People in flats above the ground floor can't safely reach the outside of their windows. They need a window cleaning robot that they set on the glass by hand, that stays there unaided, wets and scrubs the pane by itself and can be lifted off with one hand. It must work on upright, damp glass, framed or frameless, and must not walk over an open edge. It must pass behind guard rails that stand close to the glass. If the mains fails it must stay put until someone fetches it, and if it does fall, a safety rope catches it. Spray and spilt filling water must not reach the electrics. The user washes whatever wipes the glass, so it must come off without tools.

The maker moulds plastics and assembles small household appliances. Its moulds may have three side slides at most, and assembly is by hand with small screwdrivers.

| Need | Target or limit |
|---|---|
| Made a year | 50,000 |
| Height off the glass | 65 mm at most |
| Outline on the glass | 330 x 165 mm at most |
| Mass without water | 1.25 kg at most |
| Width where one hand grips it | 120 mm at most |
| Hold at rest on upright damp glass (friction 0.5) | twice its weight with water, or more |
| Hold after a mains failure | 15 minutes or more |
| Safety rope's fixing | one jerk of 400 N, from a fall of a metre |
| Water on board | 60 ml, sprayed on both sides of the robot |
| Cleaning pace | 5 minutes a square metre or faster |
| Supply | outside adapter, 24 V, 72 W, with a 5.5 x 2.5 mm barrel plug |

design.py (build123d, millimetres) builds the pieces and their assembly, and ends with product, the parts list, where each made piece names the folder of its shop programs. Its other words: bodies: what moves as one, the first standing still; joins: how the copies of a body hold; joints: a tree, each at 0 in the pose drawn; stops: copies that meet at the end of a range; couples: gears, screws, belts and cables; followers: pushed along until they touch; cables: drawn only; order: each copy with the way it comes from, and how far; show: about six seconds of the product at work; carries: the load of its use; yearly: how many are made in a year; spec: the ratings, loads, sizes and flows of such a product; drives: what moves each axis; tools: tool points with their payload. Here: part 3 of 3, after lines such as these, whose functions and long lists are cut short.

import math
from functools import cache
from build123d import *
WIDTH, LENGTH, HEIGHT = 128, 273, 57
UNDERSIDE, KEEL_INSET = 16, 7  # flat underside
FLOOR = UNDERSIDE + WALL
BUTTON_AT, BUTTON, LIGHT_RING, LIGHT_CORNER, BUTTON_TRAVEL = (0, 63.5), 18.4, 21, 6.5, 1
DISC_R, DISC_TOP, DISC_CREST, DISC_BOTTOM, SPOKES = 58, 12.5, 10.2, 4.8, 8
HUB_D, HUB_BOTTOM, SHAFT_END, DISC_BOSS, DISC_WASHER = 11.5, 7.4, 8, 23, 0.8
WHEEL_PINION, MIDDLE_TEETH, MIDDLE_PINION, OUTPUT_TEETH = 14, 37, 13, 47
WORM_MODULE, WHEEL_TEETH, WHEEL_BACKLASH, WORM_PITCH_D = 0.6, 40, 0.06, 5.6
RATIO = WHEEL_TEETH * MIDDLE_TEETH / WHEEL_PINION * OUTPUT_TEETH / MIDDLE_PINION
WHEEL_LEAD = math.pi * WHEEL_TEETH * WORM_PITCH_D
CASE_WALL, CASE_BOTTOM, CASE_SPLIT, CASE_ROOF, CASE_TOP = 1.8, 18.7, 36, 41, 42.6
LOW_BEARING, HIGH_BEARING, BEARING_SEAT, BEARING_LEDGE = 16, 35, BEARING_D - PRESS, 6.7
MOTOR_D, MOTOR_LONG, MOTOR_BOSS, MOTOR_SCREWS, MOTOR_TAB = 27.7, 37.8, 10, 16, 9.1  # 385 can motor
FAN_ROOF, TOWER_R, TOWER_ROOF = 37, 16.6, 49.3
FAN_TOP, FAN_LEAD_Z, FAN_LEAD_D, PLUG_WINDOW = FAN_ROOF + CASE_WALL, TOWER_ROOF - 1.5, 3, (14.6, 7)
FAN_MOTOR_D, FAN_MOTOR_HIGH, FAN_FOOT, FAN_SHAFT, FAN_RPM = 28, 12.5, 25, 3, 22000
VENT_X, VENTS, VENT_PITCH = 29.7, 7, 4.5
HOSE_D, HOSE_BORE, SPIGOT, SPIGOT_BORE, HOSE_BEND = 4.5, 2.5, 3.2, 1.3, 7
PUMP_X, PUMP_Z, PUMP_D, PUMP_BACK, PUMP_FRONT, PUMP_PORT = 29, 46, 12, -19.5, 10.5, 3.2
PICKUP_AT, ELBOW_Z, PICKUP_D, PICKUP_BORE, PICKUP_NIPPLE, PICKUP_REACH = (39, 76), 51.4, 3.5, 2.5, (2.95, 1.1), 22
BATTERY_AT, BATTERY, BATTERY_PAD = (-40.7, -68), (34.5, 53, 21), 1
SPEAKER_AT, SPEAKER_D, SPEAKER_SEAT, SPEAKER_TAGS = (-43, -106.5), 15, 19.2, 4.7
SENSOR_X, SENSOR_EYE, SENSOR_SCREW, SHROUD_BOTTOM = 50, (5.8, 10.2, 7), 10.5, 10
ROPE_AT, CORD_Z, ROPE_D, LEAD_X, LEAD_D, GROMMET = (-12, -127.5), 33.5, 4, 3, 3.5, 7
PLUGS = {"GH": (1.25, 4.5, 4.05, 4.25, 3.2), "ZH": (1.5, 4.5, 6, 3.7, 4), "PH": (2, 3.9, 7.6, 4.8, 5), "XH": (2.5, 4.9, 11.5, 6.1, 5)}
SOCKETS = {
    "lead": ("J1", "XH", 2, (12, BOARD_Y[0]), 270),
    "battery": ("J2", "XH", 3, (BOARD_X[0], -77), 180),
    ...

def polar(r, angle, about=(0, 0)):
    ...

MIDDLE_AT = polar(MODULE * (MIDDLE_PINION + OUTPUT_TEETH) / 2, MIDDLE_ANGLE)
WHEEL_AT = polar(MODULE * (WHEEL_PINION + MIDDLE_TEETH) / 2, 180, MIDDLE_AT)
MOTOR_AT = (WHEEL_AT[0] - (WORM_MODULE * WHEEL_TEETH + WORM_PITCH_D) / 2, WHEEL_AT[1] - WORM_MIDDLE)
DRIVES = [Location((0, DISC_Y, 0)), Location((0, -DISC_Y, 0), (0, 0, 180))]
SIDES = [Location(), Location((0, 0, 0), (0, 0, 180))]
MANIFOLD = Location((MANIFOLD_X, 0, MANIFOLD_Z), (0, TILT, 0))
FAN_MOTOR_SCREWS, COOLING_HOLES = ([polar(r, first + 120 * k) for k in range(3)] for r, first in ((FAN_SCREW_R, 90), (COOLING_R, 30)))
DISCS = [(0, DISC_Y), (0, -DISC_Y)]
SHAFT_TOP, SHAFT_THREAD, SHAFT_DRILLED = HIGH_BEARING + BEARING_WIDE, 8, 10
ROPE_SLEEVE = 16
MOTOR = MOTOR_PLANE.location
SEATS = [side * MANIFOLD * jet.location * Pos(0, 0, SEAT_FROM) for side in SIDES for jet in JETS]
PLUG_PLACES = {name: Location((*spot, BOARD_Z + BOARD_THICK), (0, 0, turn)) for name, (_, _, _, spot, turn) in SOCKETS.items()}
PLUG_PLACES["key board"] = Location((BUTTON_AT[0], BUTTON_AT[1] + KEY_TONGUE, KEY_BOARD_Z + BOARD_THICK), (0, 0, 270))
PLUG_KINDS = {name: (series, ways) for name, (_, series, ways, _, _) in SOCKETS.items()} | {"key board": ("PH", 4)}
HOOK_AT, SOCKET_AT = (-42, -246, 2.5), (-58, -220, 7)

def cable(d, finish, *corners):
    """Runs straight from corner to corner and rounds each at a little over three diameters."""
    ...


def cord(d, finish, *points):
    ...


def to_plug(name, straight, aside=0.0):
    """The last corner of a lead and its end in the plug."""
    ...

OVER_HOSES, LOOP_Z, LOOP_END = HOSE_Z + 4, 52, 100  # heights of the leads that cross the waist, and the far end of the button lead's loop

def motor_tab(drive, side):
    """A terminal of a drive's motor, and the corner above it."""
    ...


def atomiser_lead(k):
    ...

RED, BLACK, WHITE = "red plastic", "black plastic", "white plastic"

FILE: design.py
# Rails, all on the main board:
#   VIN   24 V, 3 A from the adapter, by the DC lead to J1 and a 4 A fuse. With everything on and both discs at their limit:
#         fan 1.5 + discs 1.06 + charger 0.19 + atomisers 0.13 + 5 V 0.1 = 2.98 A. The fan runs up before the discs start
#         The charger U6 gives it 0.24 A up to 16.8 V, and heeds its thermistor, without the controller
#   VSYS  VIN or VBAT through diodes, 3 A at most: the fan and the 5 V converter
#   +5V   2 A: pump and amplifier;  +3V3  0.3 A: controller, radio, memory, sensors and lights
# Loads and inputs:
#   disc motors, 0.4 A, limited to 0.53 A: DRV8870 U2 and U3, J4 and J5, a red and a black wire each. They stop when VIN fails
#   fan, 35 W: the driver in its foot, J3, four cores (VSYS, ground, speed, tacho). 1.5 A on the adapter, 2.3 A as it runs up, 2.5 A on the pack;
#         its 11.6 V of back voltage let it keep full speed until the pack is down to 13.2 V
#   pump, 0.2 A: Q1, J6, two wires.  Speaker: amplifier U9, J7, two wires
#   atomisers, one side at a time: bridge U10 and a coil each, J8 and J9, a twin lead each
#   tilt and suction: U11 and U12, on the board. An open edge shows as a fall of suction when a pad's 21 mm land begins to overhang, and the step is taken back
#   drop sensors, which tell that there is glass under each side: J10 and J11, three cores each
#   button and lights: J12, four wires 240 long, so that the top can lie beside the body; a long press stops all drives
cables = [
    cord(LEAD_D, "light grey rubber", ((LEAD_X, 4.4 - LENGTH / 2, CORD_Z), (0, -1, 0)), ((LEAD_X, -146, CORD_Z), (0, -1, 0)), ((-14, -169, 24), (-0.6, -0.75, -0.3)), ((-31, -203, 15), (-0.55, -0.8, -0.2)), (SOCKET_AT, (-1, 0, 0))),
    cord(ROPE_D, "light grey fabric", ((ROPE_AT[0], ROPE_AT[1] - ROPE_SLEEVE, CORD_Z), (0, -1, 0)), ((-25, -170, 31), (-0.3, -0.95, -0.05)), ((-24, -201, 24), (0.25, -0.9, -0.35)), ((-17, -229, 10), (0, -0.9, -0.4)), ((HOOK_AT[0] + 9, *HOOK_AT[1:]), (-1, 0, 0))),
    *[cable(1.5, finish, (LEAD_X + 0.8 * s, 4.4 - LENGTH / 2, CORD_Z), (LEAD_X + 0.8 * s, -125.5, CORD_Z), *to_plug("lead", 5, 1.25 * s)) for s, finish in ((1, RED), (-1, BLACK))],
    *[cable(1.4, finish, (-40 - s, BATTERY_AT[1] - BATTERY[1] / 2, 34), (-40 - s, s - 106, 34), (0.8 * s - 53.5, s - 106, 48), *to_plug("battery", 8.5 - 0.8 * s, s)) for s, finish in ((2.5, RED), (0, WHITE), (-2.5, BLACK))],
    cable(FAN_LEAD_D, BLACK, (0, -FAN_FOOT / 2, FAN_LEAD_Z), (0, -20, FAN_LEAD_Z), *to_plug("fan", 6)),
    cable(1.2, RED, *motor_tab(0, 1), (-36, 30, OVER_HOSES), (-36, -24, OVER_HOSES), *to_plug("cap motor", 5, -1)),
    cable(1.2, BLACK, *motor_tab(0, -1), (-38, 38, OVER_HOSES), (-38, -24, OVER_HOSES), *to_plug("cap motor", 5, 1)),
    cable(1.2, RED, *motor_tab(1, 1), (29, -31.5, 49.4), *to_plug("rope motor", 5, -1)),
    cable(1.2, BLACK, *motor_tab(1, -1), (38, -38, 51), (31, -29.5, 51), *to_plug("rope motor", 8, 1)),
    *[cable(1, finish, (PUMP_X + 3.5 * s, PUMP_BACK - 1.5, PUMP_Z), (PUMP_X + 3.5 * s, PUMP_BACK - 6 - s, PUMP_Z), *to_plug("pump", 9 - s, -0.6 * s)) for s, finish in ((1, RED), (-1, BLACK))],
    *[cable(0.9, finish, *to_plug("key board", 7 + s, 2 * s)[::-1], (-24 - s, 33 - s, LOOP_Z), (-24 - s, LOOP_END - s, LOOP_Z), (-36 + s, LOOP_END - s, LOOP_Z), (-32 + s, -15, LOOP_Z), *to_plug("button", 8, -2 * s))
      for s, finish in zip((-1.5, -0.5, 0.5, 1.5), (RED, WHITE, WHITE, BLACK))],
    cable(1.6, BLACK, (SENSOR_X, -8.5, FLOOR + 0.9), (46.5, -17, FLOOR + 1.2), (35, -30, FLOOR + 1.2), (35, -30, 42.5), (-4, -30, 42.5), *to_plug("right sensor", 9)),
    cable(1.6, BLACK, (-SENSOR_X, -8.5, FLOOR + 0.9), (-52, -30, FLOOR + 1.2), (-52, -30, 36), (-54.5, -42, 48), *to_plug("left sensor", 9.5)),
    *[cable(1, WHITE, atomiser_lead(k), (44 + 2 * k, 3 - 13 * k, 21), (42.5 + 1.5 * k, -17 - k, 21), (33 - 0.5 * k, -26 - 1.5 * k, 21), (33 - 0.5 * k, -26 - 1.5 * k, 40.5), (16, -26 - 1.5 * k, 40.5), *to_plug("right nozzle", 10 - k, 1 - 2 * k)) for k in (0, 1)],
    *[cable(1, WHITE, atomiser_lead(3 - k), (-44 - 3 * k, 3 - 13 * k, 21), (-46 - 2 * k, -17, 21), (-49 - 1.3 * k, -27 + 1.5 * k, 21), (-49 - 1.3 * k, -27 + 1.5 * k, 40), (-50 - 1.3 * k, -42, 48), *to_plug("left nozzle", 5 + k, 2 * k - 1)) for k in (0, 1)],
    *[cable(0.9, finish, (SPEAKER_AT[0] + s, SPEAKER_AT[1] + SPEAKER_TAGS, SPEAKER_SEAT + 3.1), (SPEAKER_AT[0] + s, SPEAKER_AT[1] + SPEAKER_TAGS, 26), (-48.5, -98 - s, 33), *to_plug("speaker", 4, 0.75 * s)) for s, finish in ((1, RED), (-1, BLACK))],
]


# ---- Product

def made(folder, material, finish, **more):
    return {"folder": folder, "material": material, "finish": finish, **more}


def bought(name, material, finish, grams, **more):
    return {"bought": name, "material": material, "finish": finish, "grams": grams, **more}


def tapped(spots, d, pitch, start, end):
    return [{"male": False, "d": d, "pitch": pitch, "from": [*spot, start], "to": [*spot, end]} for spot in spots]


def named(piece, *numbers):
    return [f"{piece}-{n}" for n in numbers]


def some(piece, count, k=0):
    """The copies of a piece in the unit k, where each unit has count of them."""
    return named(piece, *range(k * count + 1, (k + 1) * count + 1))


def put(names, way=(0, 0, 1), travel=45, **more):
    return {"put": [names] if isinstance(names, str) else names, "from": list(way), "travel": travel, **more}


def group(name, *steps):
    return {"group": name, "steps": list(steps)}


def placed(steps):
    return [name for step in steps for name in (placed(step["steps"]) if "group" in step else step["put"]) if name[0] != "@"]


def disc_body(k):
    return [f"{piece}-{k + 1}" for piece in ("Disc", "Disc hub", "Pad ring", "Pad", "Disc screw", "Disc washer", "Output shaft", "Output gear", "Circlip")] + some("Bearing inner ring", 2, k)


def drive_joints(k, end):
    place = lambda x, y, z: list((DRIVES[k] * Pos(x, y, z)).position)
    hinge = lambda name, spot, axis: {"name": f"{end} {name}", "type": "hinge", "on": "body", "moves": f"{end} {name}", "at": place(*spot, CASE_SPLIT), "axis": axis}
    return [hinge("middle gear", MIDDLE_AT, [0, 0, 1]), hinge("worm wheel", WHEEL_AT, [0, 0, 1]), hinge("worm", MOTOR_AT, [0, 1 - 2 * k, 0])]


def drive_couples(k, end):
    n = k + 1
    return [{"follows": f"{end} middle gear", "drive": f"{end} disc", "ratio": -OUTPUT_TEETH / MIDDLE_PINION, "between": [f"Middle gear-{n}", f"Output gear-{n}"]},
            {"follows": f"{end} worm wheel", "drive": f"{end} middle gear", "ratio": -MIDDLE_TEETH / WHEEL_PINION, "between": [f"Wheel pinion-{n}", f"Middle gear-{n}"]},
            {"follows": f"{end} worm", "drive": f"{end} worm wheel", "ratio": WHEEL_TEETH, "between": [f"Worm-{n}", f"Worm wheel-{n}"]}]


def drive_steps(k):
    n, ahead = k + 1, (0, 1 - 2 * k, 0)
    bearing = lambda j: [f"Bearing outer ring-{2 * k + j}", f"Bearing inner ring-{2 * k + j}"]
    return [
        group(f"shaft {n}", {"put": [f"Output shaft-{n}"]}, put(f"Output gear-{n}", travel=25), put(f"Circlip-{n}", travel=15), put(bearing(2), travel=10)),
        group(f"middle gear {n}", {"put": [f"Middle gear-{n}"]}, put(f"Gear bush-{2 * k + 1}", BELOW, 10), put(f"Gear bush-{2 * k + 2}", travel=10)),
        group(f"worm wheel {n}", {"put": [f"Wheel pinion-{n}"]}, put(f"Worm wheel-{n}", travel=15)),
        group(f"motor {n}", {"put": [f"Drive motor-{n}", f"Drive motor shaft-{n}"]}, put(f"Motor plate-{n}", ahead, 15), put(some("Motor screw", 2, k), ahead, 15), put(f"Worm-{n}", ahead, 15),
              put([f"Worm bearing outer ring-{n}", f"Worm bearing inner ring-{n}"], ahead, 10), put(f"Worm clip-{n}", -Plane(DRIVES[k] * MOTOR).x_dir, 6)),
        group(f"drive {n}", {"put": [f"Gear case-{n}"]}, put(bearing(1), travel=25), put(some("Gear axle", 2, k), travel=25), put(f"@shaft {n}", travel=40), put(f"@middle gear {n}", travel=25),
              put(f"Grease-{n}", travel=25), put(f"@motor {n}", travel=25),
              put(f"@worm wheel {n}", travel=20, lead=WHEEL_LEAD, at=list((DRIVES[k] * Pos(*WHEEL_AT)).position)), put(f"Gear case lid-{n}", travel=20), put(some("Case screw", 3, k), travel=15)),
        put(f"Drive gasket-{n}"), put(f"@drive {n}"), put(some("Drive screw", 3, k)),
    ]


def nozzle_steps(k):
    side = 1 - 2 * k
    # "opened": the soft seat is stretched over the atomiser's rim
    steps = [group(f"atomiser {j + 1}", {"put": [f"Atomiser seat-{j + 1}"]}, {"put": [f"Atomiser-{j + 1}"], "in_place": "opened"}) for j in (2 * k, 2 * k + 1)]
    seats = [put(f"@atomiser {j + 1}", Plane(SEATS[j]).z_dir, 10) for j in (2 * k, 2 * k + 1)]
    return [*steps, group(f"nozzle {k + 1}", {"put": [f"Nozzle manifold-{k + 1}"]}, put(some("Wick", 2, k), Plane(SIDES[k] * MANIFOLD).x_dir, 15), *seats, put(f"Nozzle cover-{k + 1}", (side, 0, 0), 25)), put(f"@nozzle {k + 1}")]


def disc_steps(k):
    n = k + 1
    # "opened": the pad's hem is stretched over its ring
    return [put(f"Disc seal-{n}", BELOW, 15), group(f"disc {n}", {"put": [f"Disc hub-{n}"]}, put(f"Disc-{n}", travel=15)), put(f"@disc {n}", BELOW, 15), put(f"Disc washer-{n}", BELOW, 15), put(f"Disc screw-{n}", BELOW, 15),
            group(f"mop {n}", {"put": [f"Pad ring-{n}"]}, {"put": [f"Pad-{n}"], "in_place": "opened"}), put(f"@mop {n}", BELOW, 20)]


def connector(name, part):
    same = [other for other in PLUG_KINDS if PLUG_KINDS[other] == PLUG_KINDS[name]]
    return "{}{} {}-{}".format(*PLUG_KINDS[name], part, same.index(name) + 1)


def plug_in(name):
    return put(connector(name, "plug"), Plane(PLUG_PLACES[name]).x_dir, 6)


BELOW, ENDS = (0, 0, -1), ("cap", "rope")
SHELL_WHITE, RIM_GREY, DARK = "#f2f1f3 plastic", "#c3c2c6 plastic", "dark grey plastic"
BIG_SCREW, SMALL_SCREW = {"bought": "TAPPING 2.9x9.5"}, {"bought": "TAPPING 2.2x6.5"}
DRIVE_MOTOR, FAN_MOTOR = "small brushed DC motor 385, 24 V, 9000 rpm", "brushless blower motor 28 x 12.5 with built-in driver, 6 coils, 4 poles, 1900 KV, 12 to 24 V 55 W, knurled shaft 3"
SWITCH, DC_LEAD = "long-travel tactile switch 6 x 6 x 5, makes at 1, travel 1.3, surface mount, 4.5 N", "DC lead 24 V 5 A with moulded grommet and locking socket 5.5 x 2.5"
HOSES = {"Tank hose": 0.8, "Pump hose": 0.6, "Cross hose": 1.5, "Return hose": 1.3}
STEP = 30  # of the body about the disc that stands

order = [
    {"put": ["Lower body-1"]},
    put(named("Drop sensor", 1, 2)), put(named("Sensor screw", 1, 2)), put("Speaker-1"), put("Rope pin-1"), put(["Rope eye-1", "Snap hook-1"]), put(["Lead grommet-1", "Lead socket-1"]),
    *drive_steps(0), *drive_steps(1),
    put("Duct gasket-1"), put("Duct lid-1"),
    group("impeller", {"put": ["Impeller-1"]}, put("Impeller shroud-1", BELOW, 10)),
    group("fan motor", {"put": ["Fan stator-1", "Fan rotor-1"]}, put("@impeller", BELOW, 15)),  # then balanced to G6.3 on its own bearings
    group("fan", {"put": ["Fan housing-1"]}, put("@fan motor", BELOW, 30), put(some("Fan motor screw", 3), travel=10)),
    put("@fan"), put(some("Fan screw", 4)),
    *nozzle_steps(0), *nozzle_steps(1),
    group("tank lid", {"put": ["Tank lid-1"]}, put("Pickup hose-1", BELOW, 10), put("Sinker-1", (0, 1, 0), 10)),
    group("tank", {"put": ["Tank-1"]}, put("@tank lid", travel=35)), put("@tank"), put(some("Tank screw", 2)), put("Filler gasket-1", travel=15),
    group("pump", {"put": ["Pump-1"]}, put("Pump cradle-1", (0, -1, 0), 30)),
    put("@pump", travel=20), {"put": [f"{name}-1" for name in HOSES], "in_place": "threaded"},  # bent and pushed on their nipples
    group("battery cover", {"put": ["Battery cover-1"]}, put("Battery pad-2", BELOW, 10)),
    put("Battery pad-1"), put("Battery-1"), put("@battery cover", travel=20), put(some("Battery screw", 2)), put("Port gasket-1"),
    group("main board", {"put": ["Main board-1"]}, put([connector(name, "socket") for name in SOCKETS], travel=10), put("Pressure sensor-1", BELOW, 10)),
    put("@main board", travel=20), put(some("Board screw", 3)), *[plug_in(name) for name in SOCKETS if name not in ("button", "battery")],
    group("button board", {"put": ["Button board-1"]}, put(["Switch-1", "Switch plunger-1"], travel=10), put(connector("key board", "socket"), travel=10), plug_in("key board")),
    group("top", {"put": ["Top cover-1"]}, put("Trim strip-1", travel=10), put("Light ring-1", BELOW, 25), put("Button-1", BELOW, 25), put("@button board", BELOW, 25),
          put(some("Button board screw", 2), BELOW, 20), put("Rim-1", BELOW, 25), put(some("Cover screw", 4), BELOW, 20)),
    plug_in("button"), plug_in("battery"),  # while the finished top lies beside the body
    put("@top", travel=30), put(some("Shell screw", 8), BELOW, 40), put("Filler cap-1", travel=25),
    *disc_steps(0), *disc_steps(1),
]

moving = {
    "rope disc": disc_body(1),
    "cap disc": disc_body(0),
    **{f"{end} middle gear": [f"Middle gear-{k + 1}", *some("Gear bush", 2, k)] for k, end in enumerate(ENDS)},
    **{f"{end} worm wheel": [f"Worm wheel-{k + 1}", f"Wheel pinion-{k + 1}"] for k, end in enumerate(ENDS)},
    **{f"{end} worm": [f"{piece}-{k + 1}" for piece in ("Worm", "Drive motor shaft", "Worm bearing inner ring", "Worm clip")] for k, end in enumerate(ENDS)},
    "fan": ["Fan rotor-1", "Impeller-1", "Impeller shroud-1"],
    "button": ["Button-1"],
    "plunger": ["Switch plunger-1"],
}

product = {
    "name": "Twin-disc window cleaning robot",
    "yearly": 50000,
    "pieces": {
        "Lower body": made("lower_body", "ABS", SHELL_WHITE),
        "Rim": made("rim", "ABS", RIM_GREY),
        "Top cover": made("top_cover", "ABS", SHELL_WHITE),
        "Trim strip": made("trim_strip", "acrylic", "#fcfcfd plastic"),
        "Light ring": made("light_ring", "PC", "#e2e3e6 plastic"),
        "Button": made("button", "ABS", SHELL_WHITE),
        "Filler cap": made("filler_cap", "silicone", "#ebecee plastic"),
        "Pad": made("pad", "fabric", "#77767a fabric"),
        "Pad ring": made("pad_ring", "PP", DARK),
        "Disc": made("disc", "acetal (POM)", DARK),
        "Disc hub": made("disc_hub", "sintered stainless steel", "stainless steel"),
        "Disc seal": made("disc_seal", "rubber NBR", "black rubber"),
        "Gear case": made("gear_case", "PA6-GF30", BLACK),
        "Gear case lid": made("gear_case_lid", "PA6-GF30", BLACK),
        "Drive gasket": made("drive_gasket", "foam", "black foam"),
        "Output shaft": made("output_shaft", "stainless steel 303", "stainless steel", threads=tapped([(0, 0)], 3, 0.5, SHAFT_END, SHAFT_END + SHAFT_THREAD)),
        "Output gear": made("output_gear", "sintered steel", "steel"),
        "Middle gear": made("middle_gear", "sintered steel", "steel"),
        "Wheel pinion": made("wheel_pinion", "sintered steel", "steel"),
        "Worm wheel": made("worm_wheel", "acetal (POM)", WHITE),
        "Worm": made("worm", "brass C360", "brass"),
        "Motor plate": made("motor_plate", "galvanised steel DX51D", "zinc steel"),
        "Duct gasket": made("duct_gasket", "foam", "black foam"),
        "Duct lid": made("duct_lid", "ABS", DARK),
        "Fan housing": made("fan_housing", "PBT-GF30", DARK),

        "Impeller": made("impeller", "PBT-GF30", BLACK),
        "Impeller shroud": made("impeller_shroud", "PBT-GF30", BLACK),
        "Tank": made("tank", "ABS", "#cfdde6 plastic"),
        "Tank lid": made("tank_lid", "ABS", "#cfdde6 plastic"),
        "Filler gasket": made("filler_gasket", "foam", "black foam"),
        "Pump cradle": made("pump_cradle", "rubber EPDM", "black rubber"),
        "Nozzle cover": made("nozzle_cover", "ABS", SHELL_WHITE),
        "Nozzle manifold": made("nozzle_manifold", "ABS", SHELL_WHITE),
        "Atomiser seat": made("atomiser_seat", "silicone", "light grey rubber"),
        "Battery pad": made("battery_pad", "foam", "black foam"),
        "Battery cover": made("battery_cover", "ABS", DARK),
        "Port gasket": made("port_gasket", "foam", "black foam"),
        "Rope pin": made("rope_pin", "stainless steel 304", "stainless steel"),
        "Main board": made("main_board", "FR4", "green"),
        "Button board": made("button_board", "FR4", "green"),
        "Drive motor": bought(DRIVE_MOTOR, "steel", "zinc steel", 75.2, threads=tapped([(MOTOR_SCREWS / 2, 0), (-MOTOR_SCREWS / 2, 0)], 2.5, 0.45, 0, -3)),
        "Drive motor shaft": bought(DRIVE_MOTOR, "steel", "steel", 0.48),
        "Fan stator": bought(FAN_MOTOR, "copper on silicon steel", "copper", 15, threads=tapped(FAN_MOTOR_SCREWS, 2.5, 0.45, 0, -3)),
        "Fan rotor": bought(FAN_MOTOR, "aluminium and steel", "grey anodised", 11),
        "Bearing inner ring": {"bought": "BEARING 688"},
        "Bearing outer ring": {"bought": "BEARING 688"},
        "Worm bearing inner ring": {"bought": "BEARING 683"},
        "Worm bearing outer ring": {"bought": "BEARING 683"},
        "Worm clip": {"bought": "DIN6799 1.9"},
        "Grease": bought("synthetic gear grease with PTFE for plastics, NLGI 2", "grease", "#efe6c4 plastic", 1.2),
        "Gear bush": bought("sintered bronze bush 3 x 6 x 4", "sintered bronze SINT-A50, oil-soaked", "bronze", 0.56),
        "Gear axle": bought("needle roller 3 x 21.8, DIN 5402", "hardened steel, 60 HRC", "ground steel", 1.2),
        "Circlip": bought("shaft circlip DIN 471 10 x 1, groove 9.6 x 1.1", "spring steel", "blackened spring steel", 0.43, flexible=True),
        "Pump": bought("micro diaphragm water pump 5 V 1 W, 10 kPa, 12 x 30", "POM and steel", "light grey plastic", 11),
        "Sinker": bought("pick-up weight with strainer 8 x 10, for a 2.5 mm hose", "stainless steel 304", "stainless steel", 3.7),
        "Pickup hose": bought("silicone hose 2.5 x 3.5, 40 Shore A", "silicone", "#e8eef0 rubber", 0.25, tube=PICKUP_D),
        "Wick": bought("humidifier wick rod, 2.9 mm, cut to length", "polyester felt", "white felt", 0.02),
        **{name: bought("silicone hose 2.5 x 4.5", "silicone", "#e8eef0 rubber", grams, tube=HOSE_D) for name, grams in HOSES.items()},
        "Atomiser": bought("piezo mesh atomiser disc 13 mm, 110 kHz, 1.5 W, 70 Vpp, 3 nF, 150 ohm at resonance, with twin lead", "stainless steel 316", "stainless steel", 0.6),
        "Drop sensor": bought("reflective infrared sensor module TCRT5000, 3.3 V", "FR4", BLACK, 1.5),
        "Pressure sensor": bought("gauge pressure sensor -10 to 0 kPa, 3.3 V, SOP-6 with nipple", "PPS", BLACK, 0.4),
        "Speaker": bought("voice speaker with polyester cone, 15 mm, 8 ohm 0.5 W", "zinc steel", "zinc steel", 1.5),
        "Battery": bought("lithium polymer pack 4S 14.8 V 1000 mAh 5C, cells 503450, with protection and balancing board and thermistor", "cells in PVC sleeve", "blue plastic", 78),
        "Switch": bought(SWITCH, "pa6", BLACK, 0.25),
        "Switch plunger": bought(SWITCH, "pom", "grey plastic", 0.025),
        **{f"{series}{ways} {part}": bought(f"JST {series} {part}, {ways} ways, {PLUGS[series][0]} mm, side entry", "PA6", "#efe9d8 plastic", round(0.12 * ways, 2)) for series, ways in PLUG_KINDS.values() for part in ("socket", "plug")},
        "Rope eye": bought("braided safety rope 4 mm x 4 m, 150 kg, with sewn loop", "polyester rope", "light grey fabric", 1),
        "Snap hook": bought("steel rope clip 50 x 5, 150 kg", "mild steel", "zinc steel", 17),
        "Lead grommet": bought(DC_LEAD, "TPE", "light grey rubber", 0.6),
        "Lead socket": bought(DC_LEAD, "PVC and brass", "light grey plastic", 7),
        "Disc screw": {"bought": "ISO7045 M3x8", "finish": "stainless steel"},
        "Disc washer": bought("large washer ISO7093 M3, 9 x 0.8", "stainless steel 304", "stainless steel", 0.35),
        "Motor screw": {"bought": "ISO7045 M2.5x4"},
        "Fan motor screw": {"bought": "ISO7045 M2.5x5", "finish": "stainless steel"},
        "Fan screw": {"bought": "TAPPING 2.2x9.5"},
        **dict.fromkeys(("Drive screw", "Tank screw", "Board screw", "Shell screw"), BIG_SCREW),
        **dict.fromkeys(("Case screw", "Sensor screw", "Battery screw", "Button board screw", "Cover screw"), SMALL_SCREW),
    },
    "bodies": {**moving, "body": [name for name in placed(order) if not any(name in names for names in moving.values())]},
    "joins": [
        ["Trim strip-1", "Top cover-1", "glue"], ["Light ring-1", "Top cover-1", "glue"], ["Filler cap-1", "Tank lid-1", "press"], ["Tank lid-1", "Tank-1", "weld"],
        ["Impeller-1", "Fan rotor-1", "press"], ["Impeller shroud-1", "Impeller-1", "weld"], ["Duct gasket-1", "Lower body-1", "glue"], ["Port gasket-1", "Lower body-1", "glue"],
        ["Pump cradle-1", "Fan housing-1", "press"], ["Pump-1", "Pump cradle-1", "press"],
        ["Battery pad-1", "Lower body-1", "glue"], ["Battery-1", "Battery pad-1", "glue"], ["Battery pad-2", "Battery cover-1", "glue"], ["Speaker-1", "Lower body-1", "glue"],
        ["Pressure sensor-1", "Main board-1", "solder"], ["Switch-1", "Button board-1", "solder"], ["Rope eye-1", "Rope pin-1", "linked"],
        *[[f"{tube} hose-1", end, "press"] for tube, ends in (("Pickup", ("Sinker-1", "Tank lid-1")), ("Tank", ("Tank lid-1", "Pump-1")), ("Pump", ("Pump-1", "Nozzle manifold-1")),
                                                              ("Cross", named("Nozzle manifold", 1, 2)), ("Return", ("Nozzle manifold-2", "Tank-1"))) for end in ends],
        *[[wick, f"Nozzle manifold-{k + 1}", "press"] for k in (0, 1) for wick in some("Wick", 2, k)],
        *[[f"{a}-{n}", f"{b}-{n}", how] for n in (1, 2) for a, b, how in (("Circlip", "Output shaft", "snap"), ("Disc screw", "Output shaft", "glue"), ("Worm", "Drive motor shaft", "press"), ("Pad ring", "Disc", "snap"), ("Nozzle manifold", "Nozzle cover", "weld"),
                                                                      ("Disc", "Disc hub", "overmould"), ("Worm wheel", "Wheel pinion", "overmould"), ("Worm clip", "Worm", "snap"), ("Motor plate", "Gear case", "press"), ("Grease", "Gear case", "rests"))],
        *[[f"Disc seal-{n}", "Lower body-1", "glue"] for n in (1, 2)],
        *[[ring, f"{seat}-{k + 1}", "press"] for k in (0, 1) for ring, seat in zip(some("Bearing outer ring", 2, k), ("Gear case", "Gear case lid"))],
        *[[bush, f"Middle gear-{k + 1}", "press"] for k in (0, 1) for bush in some("Gear bush", 2, k)],
        # "glue" on the motors' and the discs' screws is a thread lock that lets go
        *[[screw, f"Drive motor-{k + 1}", "glue"] for k in (0, 1) for screw in some("Motor screw", 2, k)],
        *[[screw, "Fan stator-1", "glue"] for screw in some("Fan motor screw", 3)],
        *[[connector(name, "socket"), "Main board-1" if name in SOCKETS else "Button board-1", "solder"] for name in PLUG_KINDS],
        *[[connector(name, "plug"), connector(name, "socket"), "press"] for name in PLUG_KINDS],  # the plugs' friction locks
    ],
    "joints": [
        {"name": "rope disc", "type": "hinge", "on": "rope disc", "moves": "body", "at": [*DISCS[1], LOW_BEARING], "axis": [0, 0, -1]},
        {"name": "cap disc", "type": "hinge", "on": "body", "moves": "cap disc", "at": [*DISCS[0], LOW_BEARING], "axis": [0, 0, 1]},
        {"name": "fan", "type": "hinge", "on": "body", "moves": "fan", "at": [0, 0, TOWER_ROOF], "axis": [0, 0, 1]},
        *[{"name": name, "type": "slide", "on": "body", "moves": name, "at": [*BUTTON_AT, HEIGHT], "axis": [0, 0, -1], "range": [0, BUTTON_TRAVEL]} for name in ("button", "plunger")],
        *[joint for k, end in enumerate(ENDS) for joint in drive_joints(k, end)],
    ],
    "stops": [{"joint": "button", "at": 0, "between": ["Button-1", "Light ring-1"]}, {"joint": "button", "at": BUTTON_TRAVEL, "between": ["Button-1", "Button board-1"]}],
    "followers": [{"joint": "plunger", "between": ["Switch plunger-1", "Button-1"], "toward": -1}],  # the switch's spring returns both
    "couples": [couple for k, end in enumerate(ENDS) for couple in drive_couples(k, end)],
    # Discs: the motor's 8 mN m at 7,500 rpm, greased (friction 0.08: 0.55 for the worm, 0.9 for the spur stages); the peak is the bridges' current limit.
    "drives": [*[{"joint": f"{end} disc", "by": [f"Drive motor-{k + 1}", f"Drive motor shaft-{k + 1}"], "rated": round(0.008 * RATIO * 0.49, 1), "peak": round(0.0112 * RATIO * 0.49, 1), "speed": round(7500 * 6 / RATIO, -1)} for k, end in enumerate(ENDS)],
               {"joint": "fan", "by": ["Fan stator-1", "Fan rotor-1"], "rated": 0.012, "peak": 0.018, "speed": 6 * FAN_RPM}],
    "tools": [{"on": "Pad-1", "at": [*DISCS[0], 0], "payload_kg": 0.06}],  # the payload is the tank's water, taken at the pad that scrubs
    "cables": cables,
    "order": order,
    "show": [
        {"move": {"button": BUTTON_TRAVEL}, "seconds": 0.4},
        {"light": True, "move": {"button": 0, "fan": 720}, "seconds": 0.8},
        {"move": {"rope disc": -STEP, "cap disc": -200, "fan": 2520}, "seconds": 1.3},
        {"move": {"rope disc": STEP, "cap disc": 200, "fan": 5760}, "seconds": 2.4},
        {"move": {"rope disc": 0, "cap disc": 0, "fan": 7560}, "seconds": 1.3},
    ],
    "carries": [{"on": ["Rope pin-1"], "newtons": 400, "way": [0, -1, 0]}],  # one jerk, from a fall of a metre into the rope
    "spec": {
        "size": [None, None, HEIGHT], "grams": 1050, "volts": 24, "watts": 72,
        "flows": [{"of": "air", "bar": 0.03, "in": [*polar(32, 180 / SPOKES, DISCS[k]), DISC_BOTTOM + 2], "out": [VENT_X, 0, UNDERSIDE + 1], "bore": 2} for k in (0, 1)]
        + [{"of": "water", "bar": 0.1, "in": [40, 60, 33], "out": list((side * MANIFOLD).position), "bore": 1} for side in SIDES],
    },
}
